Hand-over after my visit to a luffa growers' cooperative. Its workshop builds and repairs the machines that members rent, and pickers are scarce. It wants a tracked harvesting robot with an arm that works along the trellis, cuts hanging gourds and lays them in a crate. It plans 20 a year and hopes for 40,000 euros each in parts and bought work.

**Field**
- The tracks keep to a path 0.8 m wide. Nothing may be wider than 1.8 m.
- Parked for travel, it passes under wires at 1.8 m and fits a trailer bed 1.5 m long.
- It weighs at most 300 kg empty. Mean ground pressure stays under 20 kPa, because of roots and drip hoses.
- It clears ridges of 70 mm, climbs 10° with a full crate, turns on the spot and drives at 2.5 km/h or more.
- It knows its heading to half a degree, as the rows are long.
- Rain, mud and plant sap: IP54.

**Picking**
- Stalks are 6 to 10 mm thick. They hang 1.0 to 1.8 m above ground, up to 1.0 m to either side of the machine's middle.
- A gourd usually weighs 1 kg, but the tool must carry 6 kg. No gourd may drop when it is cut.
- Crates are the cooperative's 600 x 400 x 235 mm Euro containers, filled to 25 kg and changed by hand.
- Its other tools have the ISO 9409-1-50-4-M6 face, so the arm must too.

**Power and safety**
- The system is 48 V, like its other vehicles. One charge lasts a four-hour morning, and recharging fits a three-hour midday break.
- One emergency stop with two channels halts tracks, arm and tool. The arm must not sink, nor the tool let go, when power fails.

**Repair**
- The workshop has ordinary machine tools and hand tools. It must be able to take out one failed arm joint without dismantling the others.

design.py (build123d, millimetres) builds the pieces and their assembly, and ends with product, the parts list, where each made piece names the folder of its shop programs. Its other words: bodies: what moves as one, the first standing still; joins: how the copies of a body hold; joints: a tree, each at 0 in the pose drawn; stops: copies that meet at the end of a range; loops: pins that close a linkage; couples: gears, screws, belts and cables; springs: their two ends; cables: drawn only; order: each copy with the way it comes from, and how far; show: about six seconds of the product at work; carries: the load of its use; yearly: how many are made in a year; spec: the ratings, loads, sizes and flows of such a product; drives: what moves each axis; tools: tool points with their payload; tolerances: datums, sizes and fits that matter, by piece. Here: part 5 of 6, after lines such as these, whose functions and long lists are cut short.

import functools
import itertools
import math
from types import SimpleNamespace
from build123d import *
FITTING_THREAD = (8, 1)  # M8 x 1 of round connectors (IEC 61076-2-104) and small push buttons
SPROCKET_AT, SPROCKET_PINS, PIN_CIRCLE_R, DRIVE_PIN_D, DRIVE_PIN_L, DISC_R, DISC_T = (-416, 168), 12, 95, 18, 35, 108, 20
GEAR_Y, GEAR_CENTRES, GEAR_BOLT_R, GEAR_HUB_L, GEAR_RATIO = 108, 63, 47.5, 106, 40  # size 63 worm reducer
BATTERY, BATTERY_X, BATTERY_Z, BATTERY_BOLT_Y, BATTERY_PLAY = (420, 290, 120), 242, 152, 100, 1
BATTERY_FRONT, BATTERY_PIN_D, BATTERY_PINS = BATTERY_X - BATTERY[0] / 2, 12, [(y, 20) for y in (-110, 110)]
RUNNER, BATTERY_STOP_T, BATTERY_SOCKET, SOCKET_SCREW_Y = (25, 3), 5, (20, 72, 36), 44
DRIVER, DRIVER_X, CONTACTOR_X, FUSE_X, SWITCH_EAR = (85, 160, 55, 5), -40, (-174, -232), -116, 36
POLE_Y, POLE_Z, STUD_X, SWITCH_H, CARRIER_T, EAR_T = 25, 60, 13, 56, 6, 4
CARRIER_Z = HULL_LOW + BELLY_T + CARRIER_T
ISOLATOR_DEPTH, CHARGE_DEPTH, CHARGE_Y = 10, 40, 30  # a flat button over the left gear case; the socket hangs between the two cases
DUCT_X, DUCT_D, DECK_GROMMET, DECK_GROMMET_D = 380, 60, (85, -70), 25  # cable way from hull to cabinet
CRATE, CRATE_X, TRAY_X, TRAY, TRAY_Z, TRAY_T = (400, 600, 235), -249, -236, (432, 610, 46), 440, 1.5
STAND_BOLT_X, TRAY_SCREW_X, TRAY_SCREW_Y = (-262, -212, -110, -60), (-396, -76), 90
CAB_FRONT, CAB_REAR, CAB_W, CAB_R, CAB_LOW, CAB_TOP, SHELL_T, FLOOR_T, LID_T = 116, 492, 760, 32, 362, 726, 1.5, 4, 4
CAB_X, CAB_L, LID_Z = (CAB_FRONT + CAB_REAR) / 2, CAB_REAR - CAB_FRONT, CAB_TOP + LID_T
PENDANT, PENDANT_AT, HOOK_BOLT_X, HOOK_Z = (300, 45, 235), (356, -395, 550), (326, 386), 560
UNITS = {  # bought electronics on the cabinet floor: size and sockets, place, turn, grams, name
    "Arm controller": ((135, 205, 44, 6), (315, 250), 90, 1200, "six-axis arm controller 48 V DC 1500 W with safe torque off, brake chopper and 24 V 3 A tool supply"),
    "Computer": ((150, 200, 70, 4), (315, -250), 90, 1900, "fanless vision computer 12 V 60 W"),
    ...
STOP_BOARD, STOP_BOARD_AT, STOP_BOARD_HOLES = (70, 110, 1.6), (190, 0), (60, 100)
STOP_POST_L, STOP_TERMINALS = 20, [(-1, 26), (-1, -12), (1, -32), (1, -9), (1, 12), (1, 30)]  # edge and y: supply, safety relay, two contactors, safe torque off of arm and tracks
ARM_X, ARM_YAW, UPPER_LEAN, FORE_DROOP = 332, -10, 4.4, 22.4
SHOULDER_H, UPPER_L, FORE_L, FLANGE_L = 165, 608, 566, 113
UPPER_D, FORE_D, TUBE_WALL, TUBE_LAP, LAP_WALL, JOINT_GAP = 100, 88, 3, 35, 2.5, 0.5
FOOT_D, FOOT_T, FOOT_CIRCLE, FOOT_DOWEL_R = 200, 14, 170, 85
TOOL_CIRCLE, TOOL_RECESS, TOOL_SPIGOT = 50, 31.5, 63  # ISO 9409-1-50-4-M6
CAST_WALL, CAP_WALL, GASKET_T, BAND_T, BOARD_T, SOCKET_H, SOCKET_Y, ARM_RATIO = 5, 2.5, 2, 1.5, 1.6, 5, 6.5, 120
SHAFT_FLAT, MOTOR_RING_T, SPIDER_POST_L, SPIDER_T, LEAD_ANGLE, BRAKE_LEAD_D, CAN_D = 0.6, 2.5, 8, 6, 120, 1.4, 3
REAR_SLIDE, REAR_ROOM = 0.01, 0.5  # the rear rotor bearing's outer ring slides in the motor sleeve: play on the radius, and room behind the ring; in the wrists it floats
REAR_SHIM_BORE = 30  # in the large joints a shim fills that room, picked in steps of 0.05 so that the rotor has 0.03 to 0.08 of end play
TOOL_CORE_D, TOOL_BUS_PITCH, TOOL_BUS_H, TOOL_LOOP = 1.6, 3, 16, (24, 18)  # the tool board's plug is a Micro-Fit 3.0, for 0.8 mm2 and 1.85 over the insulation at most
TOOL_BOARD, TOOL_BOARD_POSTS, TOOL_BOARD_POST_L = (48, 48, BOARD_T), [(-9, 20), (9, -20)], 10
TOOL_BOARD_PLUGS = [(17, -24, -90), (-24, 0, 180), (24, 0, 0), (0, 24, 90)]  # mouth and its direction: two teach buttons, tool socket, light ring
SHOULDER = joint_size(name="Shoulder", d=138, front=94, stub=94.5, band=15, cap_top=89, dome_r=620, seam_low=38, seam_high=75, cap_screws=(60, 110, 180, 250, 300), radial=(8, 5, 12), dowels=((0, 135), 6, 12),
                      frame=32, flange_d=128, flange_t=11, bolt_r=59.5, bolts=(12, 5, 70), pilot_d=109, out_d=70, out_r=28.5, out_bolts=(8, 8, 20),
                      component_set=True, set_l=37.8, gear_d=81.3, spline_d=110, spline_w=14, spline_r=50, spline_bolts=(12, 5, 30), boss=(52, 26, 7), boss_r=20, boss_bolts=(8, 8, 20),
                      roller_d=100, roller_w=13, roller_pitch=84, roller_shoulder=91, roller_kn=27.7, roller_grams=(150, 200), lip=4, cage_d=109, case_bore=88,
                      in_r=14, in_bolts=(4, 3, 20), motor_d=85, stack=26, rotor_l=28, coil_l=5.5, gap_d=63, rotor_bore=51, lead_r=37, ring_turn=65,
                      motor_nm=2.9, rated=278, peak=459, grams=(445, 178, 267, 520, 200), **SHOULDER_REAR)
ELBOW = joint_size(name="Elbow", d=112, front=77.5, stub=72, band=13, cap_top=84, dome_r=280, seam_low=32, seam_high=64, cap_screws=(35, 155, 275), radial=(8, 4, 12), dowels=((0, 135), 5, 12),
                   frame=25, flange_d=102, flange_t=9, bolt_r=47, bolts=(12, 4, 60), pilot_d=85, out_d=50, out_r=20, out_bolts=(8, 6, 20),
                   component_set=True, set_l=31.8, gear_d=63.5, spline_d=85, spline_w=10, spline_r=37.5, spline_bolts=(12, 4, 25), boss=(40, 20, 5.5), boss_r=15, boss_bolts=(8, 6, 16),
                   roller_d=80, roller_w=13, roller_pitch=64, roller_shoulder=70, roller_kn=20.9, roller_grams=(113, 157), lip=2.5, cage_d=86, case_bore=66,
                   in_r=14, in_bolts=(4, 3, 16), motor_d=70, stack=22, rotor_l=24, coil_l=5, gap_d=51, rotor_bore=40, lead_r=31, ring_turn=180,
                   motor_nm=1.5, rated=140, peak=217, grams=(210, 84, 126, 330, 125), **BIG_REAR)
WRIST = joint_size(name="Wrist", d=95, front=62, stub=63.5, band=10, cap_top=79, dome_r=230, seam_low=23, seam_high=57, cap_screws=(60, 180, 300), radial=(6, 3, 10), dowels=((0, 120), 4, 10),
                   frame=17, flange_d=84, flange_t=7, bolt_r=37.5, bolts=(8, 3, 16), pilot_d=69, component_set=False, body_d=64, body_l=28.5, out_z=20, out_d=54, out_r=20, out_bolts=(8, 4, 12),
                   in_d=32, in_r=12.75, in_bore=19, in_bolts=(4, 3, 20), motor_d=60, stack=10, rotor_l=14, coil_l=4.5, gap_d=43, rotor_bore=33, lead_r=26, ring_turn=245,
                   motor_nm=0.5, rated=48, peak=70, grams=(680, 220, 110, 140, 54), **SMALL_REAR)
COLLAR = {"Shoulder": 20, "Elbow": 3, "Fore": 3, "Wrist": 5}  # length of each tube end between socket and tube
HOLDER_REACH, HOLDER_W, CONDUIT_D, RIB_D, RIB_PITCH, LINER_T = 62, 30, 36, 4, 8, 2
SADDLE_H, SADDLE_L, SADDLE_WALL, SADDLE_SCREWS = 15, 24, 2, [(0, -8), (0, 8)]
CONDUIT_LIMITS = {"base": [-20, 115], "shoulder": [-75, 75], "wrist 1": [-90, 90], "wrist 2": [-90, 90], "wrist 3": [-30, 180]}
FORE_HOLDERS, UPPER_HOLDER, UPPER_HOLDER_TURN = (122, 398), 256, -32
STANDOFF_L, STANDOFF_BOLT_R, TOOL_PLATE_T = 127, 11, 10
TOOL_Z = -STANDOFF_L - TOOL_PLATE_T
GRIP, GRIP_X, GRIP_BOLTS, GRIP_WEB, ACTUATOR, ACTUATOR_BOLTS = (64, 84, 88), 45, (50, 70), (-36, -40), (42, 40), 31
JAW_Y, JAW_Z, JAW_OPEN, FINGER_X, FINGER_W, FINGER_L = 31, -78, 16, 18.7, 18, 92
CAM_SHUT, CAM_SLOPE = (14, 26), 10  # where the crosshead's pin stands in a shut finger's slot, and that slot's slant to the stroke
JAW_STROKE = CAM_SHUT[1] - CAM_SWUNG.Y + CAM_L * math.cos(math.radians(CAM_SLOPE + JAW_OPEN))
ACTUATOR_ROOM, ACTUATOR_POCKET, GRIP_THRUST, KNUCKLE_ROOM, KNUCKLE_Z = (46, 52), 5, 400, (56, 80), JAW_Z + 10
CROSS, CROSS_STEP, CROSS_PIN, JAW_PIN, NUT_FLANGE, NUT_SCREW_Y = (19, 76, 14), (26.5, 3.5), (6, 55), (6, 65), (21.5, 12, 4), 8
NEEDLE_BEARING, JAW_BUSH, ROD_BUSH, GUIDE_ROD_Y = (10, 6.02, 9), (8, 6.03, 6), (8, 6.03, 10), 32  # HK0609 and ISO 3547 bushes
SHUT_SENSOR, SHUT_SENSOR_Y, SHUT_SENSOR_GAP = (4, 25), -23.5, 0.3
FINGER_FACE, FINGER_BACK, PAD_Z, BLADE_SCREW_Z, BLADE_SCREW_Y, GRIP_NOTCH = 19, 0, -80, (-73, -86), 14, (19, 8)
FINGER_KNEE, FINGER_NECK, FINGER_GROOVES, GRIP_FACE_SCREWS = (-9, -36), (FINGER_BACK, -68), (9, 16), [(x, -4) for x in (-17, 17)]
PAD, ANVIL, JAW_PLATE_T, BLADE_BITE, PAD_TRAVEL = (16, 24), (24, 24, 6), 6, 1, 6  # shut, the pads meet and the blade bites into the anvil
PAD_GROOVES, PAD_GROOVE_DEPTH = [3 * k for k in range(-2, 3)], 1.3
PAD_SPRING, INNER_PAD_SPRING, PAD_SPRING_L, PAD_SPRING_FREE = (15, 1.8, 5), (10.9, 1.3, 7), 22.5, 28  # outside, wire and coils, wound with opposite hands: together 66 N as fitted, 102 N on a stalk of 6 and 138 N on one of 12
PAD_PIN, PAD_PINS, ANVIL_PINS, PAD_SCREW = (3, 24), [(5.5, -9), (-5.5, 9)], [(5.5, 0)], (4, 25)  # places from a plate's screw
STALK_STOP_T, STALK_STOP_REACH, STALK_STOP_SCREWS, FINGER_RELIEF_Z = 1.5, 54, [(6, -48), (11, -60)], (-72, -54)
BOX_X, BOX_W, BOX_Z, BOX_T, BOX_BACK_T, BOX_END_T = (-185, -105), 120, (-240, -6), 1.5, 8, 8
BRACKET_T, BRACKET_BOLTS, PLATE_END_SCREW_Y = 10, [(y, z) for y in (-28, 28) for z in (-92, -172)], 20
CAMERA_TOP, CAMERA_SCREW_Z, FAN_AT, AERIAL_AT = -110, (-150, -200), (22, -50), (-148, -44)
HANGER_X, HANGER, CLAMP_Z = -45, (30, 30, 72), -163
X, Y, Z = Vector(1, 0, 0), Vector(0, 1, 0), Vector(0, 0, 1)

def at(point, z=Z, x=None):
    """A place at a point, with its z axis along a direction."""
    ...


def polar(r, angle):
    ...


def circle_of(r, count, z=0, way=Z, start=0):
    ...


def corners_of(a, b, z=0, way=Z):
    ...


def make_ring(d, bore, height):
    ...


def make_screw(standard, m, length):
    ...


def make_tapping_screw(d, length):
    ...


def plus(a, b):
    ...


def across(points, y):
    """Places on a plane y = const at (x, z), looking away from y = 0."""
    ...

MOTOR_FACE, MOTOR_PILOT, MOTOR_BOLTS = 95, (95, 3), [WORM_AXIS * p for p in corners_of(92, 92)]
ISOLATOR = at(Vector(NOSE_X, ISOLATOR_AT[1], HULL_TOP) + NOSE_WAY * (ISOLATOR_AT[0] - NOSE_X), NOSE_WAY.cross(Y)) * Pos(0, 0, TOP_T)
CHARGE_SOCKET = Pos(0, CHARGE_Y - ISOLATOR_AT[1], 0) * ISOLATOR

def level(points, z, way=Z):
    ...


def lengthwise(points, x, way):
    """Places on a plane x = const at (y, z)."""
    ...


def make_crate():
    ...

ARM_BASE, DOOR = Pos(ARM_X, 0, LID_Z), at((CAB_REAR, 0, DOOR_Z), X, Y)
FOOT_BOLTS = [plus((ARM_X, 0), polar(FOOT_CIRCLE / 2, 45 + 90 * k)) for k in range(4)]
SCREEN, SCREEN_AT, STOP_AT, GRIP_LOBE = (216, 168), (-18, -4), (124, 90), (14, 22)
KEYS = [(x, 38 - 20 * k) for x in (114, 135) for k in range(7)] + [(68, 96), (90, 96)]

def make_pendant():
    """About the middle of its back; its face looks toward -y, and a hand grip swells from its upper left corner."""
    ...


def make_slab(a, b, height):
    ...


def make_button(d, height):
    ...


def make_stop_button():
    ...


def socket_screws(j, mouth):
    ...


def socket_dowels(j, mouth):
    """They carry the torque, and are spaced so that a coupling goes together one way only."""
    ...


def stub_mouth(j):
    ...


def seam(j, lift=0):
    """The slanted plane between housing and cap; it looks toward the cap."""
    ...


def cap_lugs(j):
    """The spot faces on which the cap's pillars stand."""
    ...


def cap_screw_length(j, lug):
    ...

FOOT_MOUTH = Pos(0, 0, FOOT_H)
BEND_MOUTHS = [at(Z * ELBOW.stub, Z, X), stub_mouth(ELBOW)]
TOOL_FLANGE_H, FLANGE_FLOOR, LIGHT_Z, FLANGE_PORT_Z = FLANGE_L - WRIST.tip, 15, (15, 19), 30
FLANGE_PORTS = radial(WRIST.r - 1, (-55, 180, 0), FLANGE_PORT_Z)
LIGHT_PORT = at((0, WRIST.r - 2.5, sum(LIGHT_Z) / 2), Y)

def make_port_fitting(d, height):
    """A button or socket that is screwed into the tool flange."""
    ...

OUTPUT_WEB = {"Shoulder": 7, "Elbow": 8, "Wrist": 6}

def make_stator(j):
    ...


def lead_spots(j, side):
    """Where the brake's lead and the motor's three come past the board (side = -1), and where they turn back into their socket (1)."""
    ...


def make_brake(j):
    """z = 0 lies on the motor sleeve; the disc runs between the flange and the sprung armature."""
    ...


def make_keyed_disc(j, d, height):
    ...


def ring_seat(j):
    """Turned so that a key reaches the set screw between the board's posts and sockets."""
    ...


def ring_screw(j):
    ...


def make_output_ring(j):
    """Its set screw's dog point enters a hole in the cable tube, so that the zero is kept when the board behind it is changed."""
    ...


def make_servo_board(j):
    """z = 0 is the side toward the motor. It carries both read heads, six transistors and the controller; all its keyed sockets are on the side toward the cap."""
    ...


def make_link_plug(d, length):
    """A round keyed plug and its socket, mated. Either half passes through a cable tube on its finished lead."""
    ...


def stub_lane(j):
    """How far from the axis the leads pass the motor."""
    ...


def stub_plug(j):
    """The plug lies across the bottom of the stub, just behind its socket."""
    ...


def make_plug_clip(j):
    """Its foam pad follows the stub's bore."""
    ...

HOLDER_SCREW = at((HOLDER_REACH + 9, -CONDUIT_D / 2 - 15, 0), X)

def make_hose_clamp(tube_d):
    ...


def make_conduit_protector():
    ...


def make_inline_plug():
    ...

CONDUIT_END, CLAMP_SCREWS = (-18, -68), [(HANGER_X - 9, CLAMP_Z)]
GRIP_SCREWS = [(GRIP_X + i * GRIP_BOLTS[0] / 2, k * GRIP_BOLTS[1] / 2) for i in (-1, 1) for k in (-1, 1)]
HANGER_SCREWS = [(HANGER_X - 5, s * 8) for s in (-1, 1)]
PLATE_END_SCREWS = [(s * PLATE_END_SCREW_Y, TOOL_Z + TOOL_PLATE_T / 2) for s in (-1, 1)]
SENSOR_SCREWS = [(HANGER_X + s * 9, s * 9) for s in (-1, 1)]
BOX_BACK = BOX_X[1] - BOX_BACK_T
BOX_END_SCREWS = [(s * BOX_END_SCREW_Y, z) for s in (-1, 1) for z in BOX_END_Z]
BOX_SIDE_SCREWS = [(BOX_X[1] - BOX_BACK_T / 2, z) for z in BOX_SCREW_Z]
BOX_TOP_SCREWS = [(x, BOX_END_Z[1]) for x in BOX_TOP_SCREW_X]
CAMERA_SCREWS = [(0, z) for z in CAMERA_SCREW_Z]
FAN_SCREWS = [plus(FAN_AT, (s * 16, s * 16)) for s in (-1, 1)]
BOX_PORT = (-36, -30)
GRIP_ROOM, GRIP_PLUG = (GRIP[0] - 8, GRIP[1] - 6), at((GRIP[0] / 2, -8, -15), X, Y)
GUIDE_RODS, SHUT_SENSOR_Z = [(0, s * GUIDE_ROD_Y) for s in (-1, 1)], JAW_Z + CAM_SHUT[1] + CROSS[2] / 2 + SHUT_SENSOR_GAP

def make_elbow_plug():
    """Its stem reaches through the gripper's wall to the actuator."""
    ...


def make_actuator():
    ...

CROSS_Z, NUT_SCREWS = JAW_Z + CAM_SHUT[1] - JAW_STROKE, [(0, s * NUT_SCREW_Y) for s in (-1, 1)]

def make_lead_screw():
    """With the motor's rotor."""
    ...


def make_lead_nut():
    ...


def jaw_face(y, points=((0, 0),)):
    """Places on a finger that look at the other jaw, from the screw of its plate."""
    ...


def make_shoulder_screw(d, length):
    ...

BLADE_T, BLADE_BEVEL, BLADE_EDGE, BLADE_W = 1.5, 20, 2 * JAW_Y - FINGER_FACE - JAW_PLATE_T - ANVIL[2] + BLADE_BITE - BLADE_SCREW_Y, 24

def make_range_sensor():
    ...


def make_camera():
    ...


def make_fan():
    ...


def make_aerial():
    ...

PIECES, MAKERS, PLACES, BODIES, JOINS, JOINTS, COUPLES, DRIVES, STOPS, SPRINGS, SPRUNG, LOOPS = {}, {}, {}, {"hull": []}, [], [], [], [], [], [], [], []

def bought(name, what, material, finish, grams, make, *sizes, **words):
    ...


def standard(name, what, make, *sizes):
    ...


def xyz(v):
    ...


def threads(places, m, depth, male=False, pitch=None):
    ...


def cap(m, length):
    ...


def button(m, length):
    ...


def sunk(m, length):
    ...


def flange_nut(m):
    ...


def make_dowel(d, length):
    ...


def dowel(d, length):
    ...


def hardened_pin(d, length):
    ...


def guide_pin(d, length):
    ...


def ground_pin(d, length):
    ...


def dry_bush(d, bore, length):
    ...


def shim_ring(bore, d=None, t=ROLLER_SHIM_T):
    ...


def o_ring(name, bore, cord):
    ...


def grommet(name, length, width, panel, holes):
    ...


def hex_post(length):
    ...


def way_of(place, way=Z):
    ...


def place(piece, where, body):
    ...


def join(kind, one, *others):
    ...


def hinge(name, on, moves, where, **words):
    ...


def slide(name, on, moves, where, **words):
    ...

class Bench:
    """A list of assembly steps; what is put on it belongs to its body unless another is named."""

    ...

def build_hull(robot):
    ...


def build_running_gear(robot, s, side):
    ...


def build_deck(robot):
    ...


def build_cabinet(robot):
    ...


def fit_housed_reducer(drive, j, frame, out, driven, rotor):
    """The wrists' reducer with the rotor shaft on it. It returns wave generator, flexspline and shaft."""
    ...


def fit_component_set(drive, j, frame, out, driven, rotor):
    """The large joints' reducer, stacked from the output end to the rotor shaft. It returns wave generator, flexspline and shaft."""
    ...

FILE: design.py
def build_joint(name, j, frame, link, driven, turn, joint_range, speed, outward):
    """One joint module. link carries the housing, driven the output, which is clocked by turn; outward says whether driven is the link further out."""
    rotor, out, front, size, rear = f"{name} rotor", frame * Rot(0, 0, turn), way_of(frame), j.name, j.rear_name
    motor, brake = f"frameless torque motor {j.motor_d} x {j.stack}, bore {j.rotor_bore}, {j.motor_nm} N m, 48 V", f"spring-applied hollow shaft brake {j.brake_nm} N m, 24 V 6 W"

    def back(z):
        return frame * at(Z * z, -Z, X)

    drive = Bench(f"{name} drive", link)
    *gears, shaft = (fit_component_set if j.component_set else fit_housed_reducer)(drive, j, frame, out, driven, rotor)
    magnets = drive.put(bought(f"{size} rotor", motor, "steel ring with neodymium magnets", "nickel", j.grams[4], make_ring, j.gap_d - 1.2, j.rotor_bore, j.rotor_l), frame * Pos(0, 0, j.hub_end), -front, 90, rotor)
    join("glue", shaft, magnets)
    case = Bench(f"{name} stator unit", link)
    sleeve = case.put(f"{size} motor sleeve", frame)
    if j.component_set:
        case.put(shim_ring(REAR_SHIM_BORE, j.bearing_d, REAR_ROOM), frame * Pos(0, 0, j.rear + 2 - REAR_ROOM), front, 100)
    stator = case.put(bought(f"{size} stator", motor, "laminated steel and copper", "copper", j.grams[3], make_stator, j), frame, front, 100)
    join("glue", sleeve, stator)
    drive.fit(case, -front, 130)
    drive.step([place(bought(f"{rear} brake", brake, "steel", "zinc steel", j.brake_grams, make_brake, j), back(j.rear), link),
                place(bought(f"{rear} brake disc", brake, "steel", "black linings", j.brake_d // 3, make_keyed_disc, j, j.brake_d - 5, 3), back(j.rear - 3.1), rotor)], -front, 40)
    drive.drive(hex_post(j.post_l), [frame * p for p in circle_of(j.post_r, 3, j.rear - 3, -Z, 60)], travel=35)
    ring = bought(f"{j.ring_name} motor encoder ring", f"magnetic encoder ring {j.ring_d}, bore {j.journal_d}, incremental", "steel", "black", j.ring_d ** 2 // 100, make_keyed_disc, j, j.ring_d, MOTOR_RING_T)
    join("glue", shaft, drive.put(ring, frame * Pos(0, 0, j.board_z + 1), -front, 20, rotor))

    module = Bench(f"{name} module", link)
    housing = module.put(f"{size} housing", frame)
    module.fit(drive, front, 180)
    module.drive(cap(*j.bolts[1:]), [frame * p for p in circle_of(j.bolt_r, j.bolts[0], j.head_z)], travel=100)
    if j.component_set:
        module.put(shim_ring(j.out_d), out * Pos(0, 0, j.roller_z + j.roller_w), front, 40, driven)
    output, web = Bench(f"{name} output", driven), j.face + OUTPUT_WEB[size]
    flange = output.put(f"{size} output flange", out)
    tube = output.put(f"{size} cable tube", out, -front)
    join("press", flange, tube)
    output.put(o_ring(f"{size} seal", j.mouth_d - 3.5, 2), out * Pos(0, 0, j.front - 4.6), -front, 140)
    module.fit(output, front, 180)
    module.drive(cap(*j.out_bolts[1:]), [out * p for p in circle_of(j.out_r, j.out_bolts[0], web)], driven, 40)
    board = f"hollow shaft motor driver board {j.board_d}, 48 V {j.amps} A, CAN, fused loop-through, brake output, two encoder read heads with battery-backed turn counter"
    module.put(bought(f"{rear} servo board", board, "FR4", "green", j.board_d - 35, make_servo_board, j), back(j.board_z), -front)
    module.drive(hex_post(SPIDER_POST_L), [frame * p for p in circle_of(j.post_r, 3, j.board_z - BOARD_T, -Z, 60)], travel=40)
    seat, wall = out * ring_seat(j), (j.ring_d - j.tube_journal_d) / 2
    ring = bought(f"{j.ring_name} output encoder ring", f"magnetic encoder ring {j.ring_d}, bore {j.tube_journal_d}, absolute 18 bit", "steel", "black", j.ring_d // 2, make_output_ring, j, threads=threads([ring_screw(j)], 3, wall))
    module.put(ring, seat, -front, 40, driven)
    screw = bought("Set screw M3x5", "set screw with dog point ISO 4028 M3 x 5", "steel", "zinc steel", 0.2, make_screw, "ISO4028", 3, 5, threads=threads([Pos()], 3, 4.1, True))
    module.drive(screw, [seat * ring_screw(j) * Pos(0, 0, 4.1 - wall)], driven, wall + 2)
    support = Bench(f"{name} rear bearing", link)
    spider = support.put(f"{size} spider", frame * Pos(0, 0, j.spider_z))
    rings = support.bearing(j.tube_bearing, back(j.spider_z), front, driven, link, 20)
    join("press", spider, rings[1])
    join("press", tube, rings[0])
    module.fit(support, -front, 40)
    module.drive(cap(3, 10), [frame * p for p in circle_of(j.post_r, 3, j.tube_end, -Z, 60)], travel=40)
    # The module is wired and shut on the bench. The next module's lead is long enough to be plugged in while the two are still a hand's width apart; it then coils in the stub as they are coupled.
    # The elbow's own lead runs down the upper tube to the shoulder's plug.
    if j is not ELBOW:
        clip = module.put(bought(f"{j.ring_name} plug clip", f"self-adhesive cable clip for {j.plug[0]}", "PA6", "black plastic", 1, make_plug_clip, j), frame, path=[xyz(front * 5), xyz(way_of(frame, X) * 60)])
        plug = bought(f"{j.ring_name} link plug", f"round keyed plug and socket {j.plug[0]}, 2 power and 2 signal pins, 60 V {2 * j.amps} A", "PA6", "#e8b923 plastic", j.amps // 4, make_link_plug, *j.plug)
        join("glue", housing, clip)
        join("snap", clip, module.put(plug, frame * stub_plug(j), path=[xyz(front * 16), xyz(way_of(frame, X) * 60)]))
    join("glue", housing, module.put(f"{size} gasket", frame * seam(j).location, -front))
    module.put(f"{size} cap", frame, -front, 80)
    for lug in cap_lugs(j):
        length = cap_screw_length(j, lug)
        module.drive(cap(3, length), [frame * lug * Pos(0, 0, length - 6)], travel=70)
    hinge(name, *((link, driven) if outward else (driven, link)), frame if outward else back(0), range=joint_range)
    hinge(rotor, link, rotor, frame)
    COUPLES.append({"follows": rotor, "drive": name, "ratio": -ARM_RATIO, "between": gears, "unit": True})
    DRIVES.append({"joint": name, "by": [stator, magnets], "rated": j.rated, "peak": j.peak, "speed": speed, "brake": True, "safe_limits": CONDUIT_LIMITS.get(name, joint_range)})
    return module


def couple(robot, j, mouth, body, spigot):
    """The two dowels and the ring of radial screws at a socket, and the rubber band over them."""
    join("press", spigot, *robot.drive(dowel(*j.dowels[1:]), [p * Pos(0, 0, -j.dowels[2] - 0.2) for p in socket_dowels(j, mouth)], body))
    robot.drive(sunk(*j.radial[1:]), [p * Pos(0, 0, -0.3) for p in socket_screws(j, mouth)], body)
    band = bought(f"{j.name} band", f"flat rubber sealing band {j.d - 2 * BAND_T:g} x {j.band}", "rubber NBR", "#aec6dc rubber", j.d // 12, make_ring, j.d - 0.1, round(0.989 * (j.d - 2 * BAND_T), 1), j.band - 0.3)
    robot.put(band, mouth * Pos(0, 0, 0.2 - j.band), body=body, in_place="wound")  # an endless band, stretched over the housing and slid into its groove


ARM = ARM_BASE * Rot(0, 0, ARM_YAW)
UPPER_WAY, FORE_WAY = Z.rotate(Axis.Y, UPPER_LEAN), -X.rotate(Axis.Y, -FORE_DROOP)
SHOULDER_AT = Vector(0, -SHOULDER.tip - SHOULDER.stub, SHOULDER_H)
ELBOW_AT = SHOULDER_AT + UPPER_WAY * UPPER_L
BEND_AT = ELBOW_AT + Y * (ELBOW.tip + ELBOW.stub)
WRIST_AT, WRIST_STEP = BEND_AT + FORE_WAY * FORE_L, WRIST.tip + WRIST.stub
J1, J2, J3 = ARM * at(Z * SHOULDER_H, -Z, -Y), ARM * at(SHOULDER_AT, Y, UPPER_WAY), ARM * at(ELBOW_AT, Y, -UPPER_WAY)
BEND = ARM * at(BEND_AT, -Y, FORE_WAY)
J4, J5, J6 = ARM * at(WRIST_AT, -Y, -FORE_WAY), ARM * at(WRIST_AT - Y * WRIST_STEP, -X, Y), ARM * at(WRIST_AT - (X + Y) * WRIST_STEP, -Z, X)
TOOL = Pos((J6 * Pos(0, 0, FLANGE_L)).position)
GRIPPER = TOOL * Pos(GRIP_X, 0, TOOL_Z)
ELBOW_BENT = 90 + FORE_DROOP + UPPER_LEAN
HOLDERS = [("upper arm", UPPER_D, ARM * at(SHOULDER_AT + UPPER_WAY * UPPER_HOLDER, UPPER_WAY, -Y) * Rot(0, 0, UPPER_HOLDER_TURN)),
           *[("forearm", FORE_D, ARM * at(BEND_AT + FORE_WAY * s, FORE_WAY, Y.cross(FORE_WAY))) for s in FORE_HOLDERS]]
PROTECTOR, INLINE_PLUG = ARM * at((-479, -39, 642), (-4, 0.4, -3)), TOOL * at((32, -52, -106), (0.2, 0.3, 1), (1, 0, -0.2))


def clocking(frame, mouth):
    return way_of(frame, X).get_signed_angle(way_of(mouth, X), way_of(frame))


def build_tube(body, tube, ends, collar):
    """It is bonded in a jig that pins both ends by their dowel holes, which sets the joints' axes parallel."""
    group, way = Bench(f"{body} tube", body), way_of(ends[0][1])
    first = group.put(*ends[0])
    join("glue", group.put(tube, ends[0][1] * Pos(0, 0, collar), way), first, group.put(*ends[1], way))
    return group

def build_arm(robot):
    foot, flange = ARM_BASE * FOOT_MOUTH, TOOL * Pos(0, 0, TOOL_FLANGE_H)
    m1, m2, m3, m4, m5, m6 = (frame * stub_mouth(j) for frame, j in zip((J1, J2, J3, J4, J5, J6), (SHOULDER, SHOULDER, ELBOW, WRIST, WRIST, WRIST)))
    bend_in, bend_out = (BEND * m for m in BEND_MOUTHS)
    robot.put("Arm foot", ARM_BASE, Z, 160)
    robot.drive(cap(8, 30), level(FOOT_BOLTS, LID_Z + FOOT_T))
    end, bend, full = Bench("tool end", "hand"), Bench("elbow casting", "forearm"), [-360, 360]
    bend.put("Elbow bend", BEND)
    end.put("Tool flange", TOOL)
    end.put(bought("Light ring", "self-adhesive silicone LED strip 24 V 1 W", "silicone", "#dcdcff plastic", 3, make_ring, WRIST.d - 1, WRIST.d - 5, LIGHT_Z[1] - LIGHT_Z[0]), TOOL * Pos(0, 0, LIGHT_Z[0]), in_place="wound")
    stem = threads([Pos(0, 0, 0.5)], FITTING_THREAD[0], 9.5, True, FITTING_THREAD[1])
    end.drive(bought("Teach button", "sealed push button M8 x 1, 24 V", "stainless steel", "stainless steel", 5, make_port_fitting, 13, 6, threads=stem), [TOOL * p for p in FLANGE_PORTS[:2]])
    end.drive(bought("Tool socket", "M8 x 1 socket 8 pins 24 V 2 A with cap", "PA6", "black plastic", 6, make_port_fitting, 10, 24, threads=stem), [TOOL * FLANGE_PORTS[2]])
    posts = [TOOL * p for p in level(TOOL_BOARD_POSTS, FLANGE_FLOOR)]
    end.drive(hex_post(TOOL_BOARD_POST_L), posts, travel=60)
    end.put("Tool board", TOOL * Pos(0, 0, FLANGE_FLOOR + TOOL_BOARD_POST_L), Z)
    end.drive(cap(3, 6), [p * Pos(0, 0, TOOL_BOARD_POST_L + BOARD_T) for p in posts], travel=40)
    base = build_joint("base", SHOULDER, J1, "turret", "hull", clocking(J1, foot), full, 120, False)
    shoulder = build_joint("shoulder", SHOULDER, J2, "upper arm", "turret", clocking(J2, m1), full, 120, False)
    upper = build_tube("upper arm", "Upper tube", [("Shoulder tube end", m2), ("Elbow tube end", m3)], COLLAR["Shoulder"])
    upper.fit(build_joint("elbow", ELBOW, J3, "upper arm", "forearm", clocking(J3, bend_in), [round(ELBOW_BENT + s * 165, 1) for s in (-1, 1)], 150, True), -way_of(m3))
    couple(upper, ELBOW, m3, "upper arm", "Elbow tube end-1")
    spigots = iter(["Shoulder output flange-1", "Shoulder output flange-2", "Shoulder tube end-1", "Elbow output flange-1", "Forearm tube end-1", "Wrist tube end-1", *(f"Wrist output flange-{k}" for k in (1, 2, 3))])
    for group, j, mouth, body, sense in (
            (base, SHOULDER, foot, "hull", 1),
            (shoulder, SHOULDER, m1, "turret", 1),
            (upper, SHOULDER, m2, "upper arm", 1),
            (bend, ELBOW, bend_in, "forearm", -1),
            (build_tube("forearm", "Forearm tube", [("Forearm tube end", bend_out), ("Wrist tube end", m4)], COLLAR["Fore"]), ELBOW, bend_out, "forearm", 1),
            (build_joint("wrist 1", WRIST, J4, "forearm", "first wrist link", clocking(J4, m5), full, 180, True), WRIST, m4, "forearm", -1),
            (build_joint("wrist 2", WRIST, J5, "first wrist link", "second wrist link", clocking(J5, m6), full, 180, True), WRIST, m5, "first wrist link", -1),
            (build_joint("wrist 3", WRIST, J6, "second wrist link", "hand", clocking(J6, flange), full, 180, True), WRIST, m6, "second wrist link", -1),
            (end, WRIST, flange, "hand", -1)):
        robot.fit(group, way_of(mouth) * sense)
        couple(robot, j, mouth, body, next(spigots))
    for body, d, where in HOLDERS:
        size = "Upper" if d == UPPER_D else "Forearm"
        liner = robot.put(bought(f"{size} liner", f"self-adhesive rubber strip 26 x 2, cut for tube {d}", "rubber EPDM", "black rubber", 18, make_ring, d + 2 * LINER_T, d, 26), where * Pos(0, 0, -13), body=body, in_place="wound")
        stand, seat = Bench(f"holder on {liner}", body), where * Pos(d / 2 + LINER_T, 0, 0)
        stand.put("Holder", seat)
        holder = stand.put("Holder saddle", seat, -way_of(where, X))
        stand.drive(standard("Tapping screw 3.5x16", "TAPPING 3.5x16", make_tapping_screw, 3.5, 16), [seat * p for p in [*lengthwise(SADDLE_SCREWS, SADDLE_H - SADDLE_WALL, -X), HOLDER_SCREW]], travel=40)
        robot.fit(stand, way_of(where, X), 60)
        band = robot.put(bought(f"{size} hose clamp", f"worm drive hose clip, band 14, for {d + 2 * LINER_T}", "stainless steel", "stainless steel", 45, make_hose_clamp, d, flexible=True), where, body=body, in_place="wound")
        join("clamp", band, liner, holder)
        join("glue", f"{size} tube-1", liner)


def build_finger(name, where, lining):
    """A finger with a sprung pad, with the anvil, or with the blade."""
    finger = Bench(f"{name} unit", name)
    copy, onward = finger.put("Holding finger" if lining == "Pad" else "Finger", where), way_of(where, Y)
    join("press", copy, *finger.drive(dry_bush(*JAW_BUSH), [where * at(X * s * (FINGER_W / 2 - JAW_BUSH[2]), X * s) for s in (-1, 1)]))
    back = where * jaw_face(FINGER_BACK)[0] * Rot(180, 0, 0)
    if lining == "Blade":
        finger.drive("Blade", [where * at((FINGER_W / 2, BLADE_SCREW_Y, sum(BLADE_SCREW_Z) / 2), X, -Z)])
        finger.drive(button(3, 8), [where * at((FINGER_W / 2 + BLADE_T, BLADE_SCREW_Y, z), X) for z in BLADE_SCREW_Z])
        return finger, copy
    if lining == "Anvil":
        shoe, face = Bench(f"{name} shoe", name), where * jaw_face(FINGER_FACE)[0]
        plate = shoe.put("Anvil plate", face)
        join("glue", plate, *shoe.drive(guide_pin(PAD_PIN[0], 2 * JAW_PLATE_T), [face * p for p in level(ANVIL_PINS, JAW_PLATE_T, -Z)]), shoe.put("Anvil", face * Pos(0, 0, JAW_PLATE_T), onward, 20))
        finger.fit(shoe, onward, 20)
        finger.drive(standard("Washer M3", "ISO7089 M3", make_ring, 7, 3.2, 0.5), [back])
        finger.drive(button(3, 25), [back * Pos(0, 0, 0.5)])
        return finger, copy
    body, face = f"{name} pad", where * jaw_face(FINGER_FACE + PAD_TRAVEL)[0]
    shoe, floor = Bench(f"{name} shoe", body), face * Pos(0, 0, -PAD_SPRING_L)
    plate = shoe.put("Pad", face)
    join("glue", plate, *shoe.drive(guide_pin(*PAD_PIN), [face * p for p in level(PAD_PINS, JAW_PLATE_T - PAD_GROOVE_DEPTH, -Z)]))
    for spring in ("Pad spring", "Inner pad spring"):
        SPRINGS.append({"copy": finger.put(spring, floor, onward, 30), "from": [name, xyz(floor.position)], "to": [body, xyz(face.position)]})
    finger.fit(shoe, onward, 30)
    screw = bought("Shoulder screw", "shoulder screw {} x {}, M3, stainless".format(*PAD_SCREW), "stainless steel", "stainless steel", 3.4, make_shoulder_screw, *PAD_SCREW, threads=threads([Pos(0, 0, -PAD_SCREW[1])], 3, 3.8, True))
    keeper, = finger.drive(screw, [back], body)
    finger.put("Stalk stop", where * Pos(FINGER_W / 2, 0, 0), way_of(where, X), 20)
    finger.drive(button(3, 8), [where * p for p in lengthwise(STALK_STOP_SCREWS, FINGER_W / 2 + STALK_STOP_T, X)])
    slide(body, name, body, face * Rot(180, 0, 0), range=[0, PAD_TRAVEL])
    STOPS.extend({"joint": body, "at": end, "between": [piece, copy]} for end, piece in ((0, keeper), (PAD_TRAVEL, plate)))
    return finger, copy


def build_gripper():
    """One stroke holds and then cuts a stalk of up to 12. At the vine the tool lies level with +x up and the box below: the lower fingers' sprung pads take the stalk first and give way while the upper fingers cut it.
    With friction, the rated thrust gives 170 N at the jaws where the cut begins and 340 N where it ends; the pads leave 100 and 200 N of it to the blade. The arm moves off only once the sensor sees the jaws shut."""
    actuator, seat = f"stepper motor NEMA 17 x {ACTUATOR[1]}, 1.5 A, with lead screw Tr6 x 1 and flange nut, {GRIP_THRUST} N", GRIPPER * Pos(0, 0, GRIP_WEB[0])
    gripper, cross = Bench("gripper unit", "hand"), GRIPPER * Pos(0, 0, CROSS_Z)
    body = gripper.put("Gripper body", GRIPPER)
    for k in (1, 0):
        join("press", body, *gripper.step([place(dry_bush(*ROD_BUSH), GRIPPER * p, "hand") for p in level(GUIDE_RODS, GRIP_WEB[1] + k * ROD_BUSH[2])], -Z, 80))
    sensor = bought("Shut sensor", "inductive sensor {} x {}, smooth barrel, all metals 1 mm, 24 V 0.2 W".format(*SHUT_SENSOR), "stainless steel", "stainless steel", 2, make_dowel, *SHUT_SENSOR)
    join("glue", body, gripper.put(sensor, GRIPPER * Pos(0, SHUT_SENSOR_Y, SHUT_SENSOR_Z), Z))
    motor, screw, lead_nut = gripper.step([place(bought("Grip actuator", actuator, "steel", "black", 255, make_actuator, threads=threads(corners_of(ACTUATOR_BOLTS, ACTUATOR_BOLTS, 0, -Z), 3, 5)), seat, "hand"),
                                           place(bought("Lead screw", actuator, "stainless steel", "stainless steel", 55, make_lead_screw), seat, "grip screw"),
                                           place(bought("Lead nut", actuator, "bronze", "bronze", 10, make_lead_nut, threads=threads(level(NUT_SCREWS, CROSS[2] / 2, -Z), 3, NUT_FLANGE[2])), cross, "crosshead")], Z, 110)
    gripper.drive(cap(3, 8), [GRIPPER * p for p in corners_of(ACTUATOR_BOLTS, ACTUATOR_BOLTS, GRIP_WEB[1], -Z)], travel=70)
    gripper.drive(button(3, 6), [GRIPPER * p for p in across(GRIP_FACE_SCREWS, -GRIP[1] / 2)])
    gripper.drive(bought("Elbow plug", "M8 x 1 elbow plug and socket, 8 pins 24 V 2 A", "PA6", "black plastic", 6, make_elbow_plug, threads=threads([Pos()], FITTING_THREAD[0], 11, True, FITTING_THREAD[1])), [GRIPPER * GRIP_PLUG])
    jaws, halves = Bench("jaws", "crosshead"), [GRIPPER, GRIPPER * Rot(0, 0, 180)]
    head = jaws.put("Crosshead", cross)
    axes = [half * at((0, CAM_SHUT[0] - JAW_Y, CROSS_Z), X) for half in halves]
    needles = bought("Needle bearing HK0609", "drawn cup needle bearing HK0609, 6 x 10 x 9, greased", "bearing steel", "bright steel", 2.5, make_ring, *NEEDLE_BEARING)
    join("press", head, *jaws.drive(needles, [p * at(Z * s * (CROSS[0] / 2 - NEEDLE_BEARING[2]), Z * s) for p in axes for s in (-1, 1)]))
    join("press", head, *jaws.drive(ground_pin(*CROSS_PIN), [cross * p for p in level(GUIDE_RODS, CROSS_STEP[1] - CROSS[2] / 2)]))
    pins = jaws.drive(ground_pin(*CROSS_PIN), [p * Pos(0, 0, -CROSS_PIN[1] / 2) for p in axes], travel=60)
    for name, n, k, lining in (("anvil finger", 0, 1, "Anvil"), ("blade finger", 1, -1, "Blade"), ("near holding finger", 0, -1, "Pad"), ("far holding finger", 1, 1, "Pad")):
        pivot = halves[n] * Pos(k * FINGER_X, -JAW_Y, JAW_Z) * Rot(-JAW_OPEN, 0, 0)
        finger, copy = build_finger(name, pivot, lining)
        jaws.fit(finger, way_of(pivot, X) * k, 50)
        hinge(name, "hand", name, pivot * at((0, 0, 0), X), range=[0, JAW_OPEN])
        LOOPS.append({"between": [name, "crosshead"], "type": "slot", "at": xyz((axes[n] * Pos(0, 0, k * FINGER_X)).position), "axis": [1, 0, 0], "along": xyz(way_of(pivot, (0, *polar(1, 90 - CAM_SLOPE))))})
        if lining == "Blade":
            STOPS.extend({"joint": "grip", "at": end, "between": [pins[n], copy]} for end in (0, JAW_STROKE))
    gripper.fit(jaws, -Z, 80)
    join("press", body, *gripper.drive(hardened_pin(*JAW_PIN), [half * at((-JAW_PIN[1] / 2, -JAW_Y, JAW_Z), X) for half in halves], travel=80))
    gripper.drive(cap(3, 18), [cross * p for p in level(NUT_SCREWS, -CROSS[2] / 2, -Z)], "crosshead")
    slide("grip", "hand", "crosshead", cross, range=[0, JAW_STROKE])
    hinge("grip screw", "hand", "grip screw", seat)
    COUPLES.append({"follows": "grip screw", "drive": "grip", "ratio": -360, "between": [screw, lead_nut], "unit": True})
    DRIVES.append({"joint": "grip", "by": [motor, screw], "rated": GRIP_THRUST, "peak": 480, "speed": 10})
    return gripper


def build_tool(robot):
    def on_tool(places):
        return [TOOL * p for p in places]

    box = Bench("vision box", "hand")
    join("press", box.put("Box back", TOOL), box.put(grommet("Box", 20, 20, BOX_BACK_T, [(0, -3, 6), (0, 4, 5)]), TOOL * at((BOX_X[1], *BOX_PORT), X, Y), X, 20))
    box.put(bought("Depth camera", "stereo depth camera 24 V 12 W, Ethernet, IP65", "aluminium", "dark grey paint", 520, make_camera, threads=threads(lengthwise(CAMERA_SCREWS, BOX_BACK, X), 4, 10)), TOOL, -X)
    box.drive(sunk(4, 16), on_tool(lengthwise(CAMERA_SCREWS, BOX_X[1] - 0.3, X)))
    box.put(bought("Fan", "fan 40 x 10, 24 V 1 W, IP55", "PBT", "black plastic", 15, make_fan), TOOL * at((BOX_BACK, *FAN_AT), -X, Y), -X, 80)
    box.drive(cap(3, 16), on_tool(lengthwise(FAN_SCREWS, BOX_BACK - 10, -X)))
    for end in ("Box top", "Box bottom"):
        box.put(end, TOOL, -X, 80)
    box.drive(cap(3, 16), on_tool(lengthwise(BOX_END_SCREWS, BOX_X[1], X)))
    box.put("Box shell", TOOL, -X, 100)
    box.drive(button(3, 8), on_tool(across(BOX_SIDE_SCREWS + BOX_TOP_SCREWS, BOX_W / 2) + across(BOX_SIDE_SCREWS + BOX_TOP_SCREWS, -BOX_W / 2)))
    box.drive(bought("Aerial", "stub aerial 2.4 GHz, M6 stud", "ABS", "black plastic", 8, make_aerial, threads=threads([Pos()], 6, 8, True)), on_tool(level([AERIAL_AT], BOX_Z[0], -Z)))

    robot.put("Standoff", TOOL, -Z, body="hand")
    join("press", "Standoff-1", robot.put(dowel(6, 14), TOOL * Pos(TOOL_CIRCLE / 2, 0, -8), -Z, 150, "hand"))
    robot.drive(button(6, 16), on_tool(circle_of(TOOL_CIRCLE / 2, 4, -9, -Z, 45)), "hand", 160, -X * 500)
    carrier = Bench("tool carrier", "hand")
    carrier.put("Tool plate", TOOL)
    carrier.fit(build_gripper(), -Z)
    carrier.put("Hanger", TOOL, -Z, 200)
    carrier.drive(cap(4, 16), on_tool(level(GRIP_SCREWS + HANGER_SCREWS, -STANDOFF_L)))
    carrier.put(bought("Range sensor", "laser distance sensor 24 V 1 W", "aluminium", "#d8402a paint", 45, make_range_sensor), TOOL * Pos(HANGER_X, 0, TOOL_Z - HANGER[2]), -Z, 120)
    carrier.drive(cap(3, 30), on_tool(level(SENSOR_SCREWS, TOOL_Z - HANGER[2] - 24, -Z)))
    carrier.put("Box bracket", TOOL, -X)
    carrier.drive(sunk(5, 20), on_tool(lengthwise(PLATE_END_SCREWS, BOX_X[1] + 0.3, -X)))
    carrier.fit(box, -X)
    carrier.drive(cap(5, 16), on_tool(lengthwise(BRACKET_BOLTS, BOX_X[1] + BRACKET_T, X)))
    carrier.put("Conduit clamp", TOOL, -Y)
    carrier.drive(cap(5, 80), on_tool(across(CLAMP_SCREWS, CONDUIT_END[1] - 17)))
    robot.fit(carrier, -Z)
    robot.drive(sunk(4, 20), on_tool(circle_of(STANDOFF_BOLT_R, 4, TOOL_Z + 0.3, -Z, 45)), "hand")
    robot.put(bought("Conduit protector", "protector ring for corrugated conduit 36", "PA6", "black plastic", 30, make_conduit_protector), PROTECTOR, Z, 200, "forearm")  # its two halves, drawn as one, snap onto the conduit's ribs
    robot.put(bought("Inline plug", "inline plug and socket, 8 pins 24 V 3 A", "PA6", "#2f43b0 plastic", 5, make_inline_plug), INLINE_PLUG, -Y, 100, "hand")


def build_loose_gear(robot):
    robot.put("Tray", Pos(TRAY_X, 0, TRAY_Z), -X, 500)
    screws = [(x, s * TRAY_SCREW_Y) for x in TRAY_SCREW_X for s in (-1, 1)]
    robot.drive(button(4, 10), level(screws, TRAY_Z + TRAY_T), travel=100, approach=-X * 600)
    robot.drive(flange_nut(4), level(screws, TRAY_Z - 3, -Z), approach=-X * 600)
    join("rests", "Tray-1", robot.put(bought("Crate", "Euro container 600 x 400 x 235", "PP", "#4a70ad plastic", 2300, make_crate), Pos(CRATE_X, 0, TRAY_Z + TRAY_T), path=[[0, 0, 90], [0, -700, 0]]))
    pendant, back = "teach pendant 10 inch, 24 V 12 W, with two-channel emergency stop and reset key", Pos(PENDANT_AT)
    face = back * at(-Y * PENDANT[1], -Y, X)
    case, *_ = robot.step([place(bought("Pendant", pendant, "PC-ABS", "#262c48 plastic", 1150, make_pendant), back, "hull"),
                           place(bought("Pendant screen", pendant, "glass", "#3b5688 plastic", 250, make_slab, *SCREEN, 2), face * Pos(*SCREEN_AT, -3), "hull"),
                           *[place(bought("Pendant key", pendant, "PC", "#c5d2ea plastic", 1, make_button, 14, 1.5), face * Pos(*p), "hull") for p in KEYS],
                           place(bought("Stop collar", pendant, "PA6", "#f2c20f plastic", 8, make_button, 40, 6), face * Pos(*STOP_AT), "hull"),
                           place(bought("Stop button", pendant, "PA6", "#e2361f plastic", 30, make_stop_button), face * Pos(*STOP_AT, 6), "hull")], path=[[0, 0, 26], [0, -150, 0]])
    join("rests", "Pendant hook-1", case)


ROBOT = Bench("robot", "hull")
build_hull(ROBOT)
build_running_gear(ROBOT, -1, "left")
build_running_gear(ROBOT, 1, "right")
build_deck(ROBOT)
build_cabinet(ROBOT)
build_arm(ROBOT)
build_tool(ROBOT)
build_loose_gear(ROBOT)


# ================================================================ cables
CABLES, RED, DARK, GREY, VIOLET, ORANGE = [], "#c8281e rubber", "black rubber", "#5c6066 rubber", "#6a3f9c rubber", "#e0711c rubber"
OVER_BATTERY = BATTERY_Z + BATTERY[2] + 7


def cable(d, finish, *runs):
    CABLES.append({"d": d, "finish": finish, "through": [point for run in runs for point in run]})


def laid(d, corners, body="hull", frame=Pos()):
    """Straight runs between the corners, joined by bends of a little over three diameters."""
    points = [(frame * Pos(*p)).position for p in corners]
    ways = [(b - a).normalized() for a, b in zip(points, points[1:])]
    through = [(points[0], ways[0])]
    for p, a, b in zip(points[1:], ways, ways[1:]):
        back = 3.15 * d * math.tan(math.radians(a.get_angle(b)) / 2)
        through += [(q, way) for q, way in ((p - a * back, a), (p + b * back, b)) if (q - through[-1][0]).dot(way) > 0.5]
    return [[body, xyz(p), xyz(way)] for p, way in [t for t in through if t is not through[-1] or (points[-1] - t[0]).dot(t[1]) > 0.5] + [(points[-1], ways[-1])]]


def draped(*spans, start=None, end=None):
    """A smooth curve through spans of (body, frame, points)."""
    bodies, points = zip(*[(body, (frame * Pos(*p)).position) for body, frame, span in spans for p in span])
    chords = [b - a for a, b in zip(points, points[1:])]
    ways = [start or chords[0], *(a / a.length ** 2 + b / b.length ** 2 for a, b in zip(chords, chords[1:])), end or chords[-1]]
    return [[body, xyz(p), xyz(way.normalized())] for body, p, way in zip(bodies, points, ways)]


def tie(z, a, ra, b, rb):
    span = Vector(b) - Vector(a)
    toward, side = math.degrees(math.atan2(span.Y, span.X)), math.degrees(math.acos((ra - rb) / span.length))
    turns = [(a, ra, side + (180 - side) * k / 2) for k in range(5)] + [(b, rb, side * k / 2) for k in range(-2, 3)] + [(a, ra, side)]
    return [["hand", xyz((TOOL * Pos(*plus(centre, polar(r, toward + turn)), z)).position), xyz(polar(1, toward + turn + 90))] for centre, r, turn in turns]


def corrugated(run, finish):
    core_r, hose = (CONDUIT_D - RIB_D) / 2, []
    for body, span in itertools.groupby(run, lambda point: point[0]):
        _, points, ways = zip(*span)
        path = Edge.make_spline([Vector(p) for p in points], [Vector(way) for way in ways])
        count, out, rib = 15 * round(path.length / RIB_PITCH / 5), Vector(1, 2, 3), []
        for k in range(count + 1):
            p, way = path @ (k / count), path % (k / count)
            out = way.cross(out.cross(way)).normalized().rotate(Axis((0, 0, 0), way), 120)
            rib.append([body, xyz(p + out * core_r), xyz((way.cross(out) * (math.tau * core_r) + way * RIB_PITCH).normalized())])
            hose += [[body, xyz(p), xyz(way)]] * (k % 15 == 0)
        cable(RIB_D, finish, rib)
    cable(2 * core_r, finish, hose)


def shaft_way(j, y, d):
    """Through the cable tube, over the spider and back into a socket of the servo board."""
    z = j.tube_end - 1.8 * d
    return [(0, y, j.seat), (-1, y, z), (j.socket_r, y - SOCKET_Y, z), (j.socket_r, y - SOCKET_Y, j.board_z - BOARD_T - SOCKET_H)]


def abreast(corners, d, widest, offset, body, frame):
    """One core of a flat bundle that is laid along the corners. It starts at this offset from the bundle's middle; widest is the outermost core's."""
    run, offset = laid(d + widest / 3.15, corners, body, frame), way_of(frame, offset)
    beside, a = [], Vector(run[0][2])
    for _, p, way in run:
        b = Vector(way)
        offset -= (a + b) * (offset.dot(b) / (1 + a.dot(b)))
        beside.append([body, xyz(Vector(p) + offset), way])
        a = b
    return beside

def wire_arm():
    joints = [(SHOULDER, "turret", J1), (SHOULDER, "upper arm", J2), (ELBOW, "upper arm", J3), (WRIST, "forearm", J4), (WRIST, "first wrist link", J5), (WRIST, "second wrist link", J6)]
    base, shoulder, elbow, *wrists = joints
    board_top = FLANGE_FLOOR + TOOL_BOARD_POST_L + BOARD_T

    def cores(j):
        """Plus, the CAN pair and minus, side by side."""
        return [(d, finish, k * (j.wire_d + CAN_D) / 2) for k, d, finish in ((-1, j.wire_d, RED), (0, CAN_D, VIOLET), (1, j.wire_d, DARK))]

    def shaft(joint, d, y, way):
        return laid(d, shaft_way(joint[0], y, d)[::-way], *joint[1:])

    def bend_r(j):
        return 3.15 * j.wire_d + cores(j)[-1][2]

    def bundle(joint, corners, y):
        return abreast(corners, joint[0].wire_d, cores(joint[0])[-1][2], Y * y, *joint[1:])

    def tail(joint, d, y):
        """From the servo board past the motor into the stub, and there to one end of the plug."""
        j = joint[0]
        z, lane, (x, _, low), end = j.board_z - BOARD_T - SOCKET_H / 2, stub_lane(j), stub_plug(j).position, j.plug[1] / 2
        high, wide = j.ledge - 24 if j is ELBOW else low + 2 * bend_r(j), end + bend_r(j) + 1
        onward = [(j.stub, 0, high)] if j is ELBOW else [(x, wide, high), (x, wide, low), (x, end, low)]
        from_board = laid(d, [(min(j.socket_r + 4, lane - 3.2 * j.wire_d), SOCKET_Y + y, z), (lane, SOCKET_Y + y, z), (lane, y, high)], *joint[1:])
        return from_board[:-1] + bundle(joint, [(lane, SOCKET_Y, z), (lane, 0, high), *onward], y)[1:]

    def service_loop(joint, y):
        """The neighbour's lead comes in on the stub's axis and runs round its bore to the plug's other end."""
        j = joint[0]
        (x, _, low), end = stub_plug(j).position, j.plug[1] / 2
        plane, wide = x + 3, end + bend_r(j) + 3
        return bundle(joint, [(j.stub + 2, 0, 0), (plane, 0, 0), (plane, 0, j.loop_z), (plane, -wide, j.loop_z), (x, -wide, low), (x, -end, low)], y)

    for d, finish, y in cores(SHOULDER):
        source = socket_of("Arm controller", 3) - X * y
        cable(d, finish, laid(d, [source, source + Z * 220, (ARM_X - y, 0, source.Z + 220), (ARM_X - y, 0, LID_Z)]), shaft(base, d, y, -1))
        cable(d, finish, tail(elbow, d, y), service_loop(shoulder, -y))
    for first, second in ((shoulder, base), *zip([elbow, *wrists], wrists)):
        side = math.copysign(1, way_of(first[2], Y).dot(way_of(second[2], Y)) + 0.01)
        for d, finish, y in cores(second[0]):
            round_bend = laid(12, [(0, y, 50), (0, y, 0), (60, y, 0)], "forearm", BEND) if first is elbow else []
            cable(d, finish, shaft(first, d, y, 1), round_bend, service_loop(second, y * side))
    (a, b), z, d = TOOL_LOOP, TOOL_FLANGE_H - 2, TOOL_CORE_D
    for k, finish in zip((1.5, 0.5, -0.5, -1.5), (RED, VIOLET, VIOLET, DARK)):
        loop = abreast([(0, 0, z + 8), (0, 0, z), (a, 0, z), (a, b, z), (-a, b, z), (-a, 0, z), (-a / 2, 0, z)], d, 1.5 * d, Y * (k * d), "hand", TOOL)
        pin = k * TOOL_BUS_PITCH
        cable(d, finish, shaft(wrists[-1], d, -k * d, 1), loop[:-1], laid(d, [(-4 * d, pin, z), (0, pin, z), (0, pin, board_top + TOOL_BUS_H)], "hand", TOOL))
    for port, (x, y, turn) in zip([p * Pos(0, 0, -9) for p in FLANGE_PORTS] + [LIGHT_PORT], TOOL_BOARD_PLUGS):
        mouth = Vector(x, y, board_top + 2.5) - Vector(polar(3, turn))
        cable(1.8, GREY, laid(1.8, [port.position, (port * Pos(0, 0, -10 if port is LIGHT_PORT else -2)).position, mouth + Vector(polar(7 if port is LIGHT_PORT else 4, turn)), mouth], "hand", TOOL))
    for j, body, frame in joints:
        for d, finish, y in cores(j) if j is not ELBOW else ():
            cable(d, finish, tail((j, body, frame), d, y))
        mouth = j.board_z - BOARD_T - SOCKET_H
        for k, (a, b) in enumerate(zip(lead_spots(j, -1), lead_spots(j, 1))):
            d, finish, start = (j.phase_d, ORANGE, j.stack_end - j.coil_l) if k else (BRAKE_LEAD_D, GREY, j.rear - 11)
            z = mouth - (3.3 + max(k - 1, 0)) * d
            cable(d, finish, laid(d, [(*a, start), (*a, z), (*b, z), (*b, mouth)], body, frame))


def socket_of(name, k, shift=0):
    (width, length, height, sockets), frame = (DRIVER, Pos(DRIVER_X, 0, CARRIER_Z)) if name == "Track controller" else (UNITS[name][0], Pos(*UNITS[name][1], CAB_LOW) * Rot(0, 0, UNITS[name][2]))
    return (frame * Pos(width * ((k + 0.5) / sockets - 0.5), shift - length / 3, height + 8)).position


def terminal(k):
    """The mouth of a terminal on the stop board, and a point in front of it."""
    edge, y = STOP_TERMINALS[k]
    mouth = Vector(*STOP_BOARD_AT, CAB_LOW + STOP_POST_L + 6) + Vector(edge * (STOP_BOARD[0] / 2 - 2), y)
    return [mouth, mouth + X * (edge * (22 + 5 * k))]


def loom(k, a, b):
    """The k-th way across the cabinet, between two ends that look up."""
    z, x, p, q = CAB_LOW + 110 + 8 * k, 300 + 5 * (k % 3), Vector(a[-1]), Vector(b[-1])
    return [*a, (p.X, p.Y, z), *([(x, p.Y, z), (x, q.Y, z)] if abs(p.Y - q.Y) > 70 else []), (q.X, q.Y, z), *b[::-1]]


def wire_hull():
    back = Vector(BATTERY_FRONT - BATTERY_SOCKET[0], 0, BATTERY_Z + POLE_Z)
    minus_pole, plus_pole = (back + Y * (s * POLE_Y) for s in (-1, 1))
    fuse, first, second = ([Vector(x + s * STUD_X, 0, CARRIER_Z + SWITCH_H + 8) for s in (1, -1)] for x in (FUSE_X, *CONTACTOR_X))

    def drop(end, z):
        return [(end.X, end.Y, z), end]

    def riser(start, y):
        """Over the battery and up through the duct."""
        return [*drop(start, OVER_BATTERY)[::-1], (BATTERY_FRONT, y, OVER_BATTERY), (DUCT_X, y, OVER_BATTERY)]

    cable(11, RED, laid(11, [plus_pole, plus_pole - X * 30, *drop(fuse[0], back.Z)]))
    for a, b in ((fuse[1], first[0]), (first[1], second[0])):
        cable(11, RED, laid(11, [a + Vector(-5, 0, -2), b + Vector(5, 0, -2)]))
    cable(11, RED, laid(11, [*drop(second[1], 198)[::-1], *drop(socket_of("Track controller", 0, 8), 198)]))
    cable(11, DARK, laid(11, [minus_pole, minus_pole - X * 20, *drop(socket_of("Track controller", 1, 8), back.Z)]))
    for k, s in ((2, -1), (3, 1)):
        for n, (d, finish) in enumerate([(6.5, ORANGE)] * 3 + [(5, "#2f8f46 rubber")]):
            start = Vector(SPROCKET_AT[0] + MOTOR_FACE + 232, s * GEAR_Y, SPROCKET_AT[1] + GEAR_CENTRES + 7 * n)
            end = socket_of("Track controller", k, s * (11 - 7 * n))
            cable(d, finish, laid(d, [start, (end.X, start.Y, start.Z), *drop(end, start.Z)]))
    for k, (finish, start, y) in enumerate(((RED, fuse[1], 8), (RED, socket_of("Track controller", 0, -5), -2), (DARK, socket_of("Track controller", 1, -5), -12))):
        cable(9, finish, laid(9, loom(k - 3, riser(start, y), [socket_of("Fuse box", k)])))
    for k, x in enumerate(CONTACTOR_X):
        side, out = (Vector(x, 0, CARRIER_Z + 30) + Vector(polar(r, 45)) for r in (26, 44))
        cable(5, GREY, laid(5, loom(3 + k, [side, *riser(out, 16 + 6 * k)], terminal(2 + k))))
    cable(4, GREY, laid(4, loom(5, riser(socket_of("Track controller", 4, 11), -21), terminal(5))))
    for d, tail, y in ((2.4, ISOLATOR * at(-Z * ISOLATOR_DEPTH, -Z), -12), (6, CHARGE_SOCKET * at(-Z * CHARGE_DEPTH, -Z), 12)):
        turn, top = (tail * Pos(0, 0, 3.15 * d)).position, back + Vector(6, y, BATTERY_SOCKET[2] / 2)
        aside = [(turn.X, y, turn.Z)] if y < 0 else []
        cable(d, GREY, laid(d, [tail.position, turn, *aside, (-340, y, turn.Z), (-260, y, 264), *drop(top, 264)]))


def wire_cabinet():
    cable(9, DARK, laid(9, loom(0, [socket_of("Fuse box", 3, 4)], [socket_of("Arm controller", 2)])))
    cable(6, DARK, laid(6, loom(1, [socket_of("Fuse box", 3, -5)], [socket_of("Converter 24 V", 0)])))
    cable(4, GREY, laid(4, loom(2, [socket_of("Converter 24 V", 3, -4)], [socket_of("Arm controller", 5)])))
    for k, (d, finish, a, b) in enumerate((
            (6, DARK, [socket_of("Converter 24 V", 1)], [socket_of("Converter 12 V", 0)]),
            (4, GREY, [socket_of("Converter 24 V", 2, 4)], terminal(0)),
            (6, GREY, [socket_of("Safety relay", 1)], terminal(1)),
            (4, GREY, terminal(4), [socket_of("Arm controller", 1, 4)]),
            (5, DARK, [socket_of("Arm controller", 4, 4)], [socket_of("Grip driver", 1)]),
            (6, DARK, [socket_of("Converter 12 V", 2)], [socket_of("Computer", 0)]),
            (4, DARK, [socket_of("Converter 12 V", 3)], [socket_of("Receiver", 3)]),
            (4, GREY, [socket_of("Receiver", 2)], [socket_of("Computer", 1, 4)]),
            (6, "#2a62b8 rubber", [socket_of("Computer", 1, -4)], [socket_of("Arm controller", 1, -4)])), 6):
        cable(d, finish, laid(d, loom(k, a, b)))
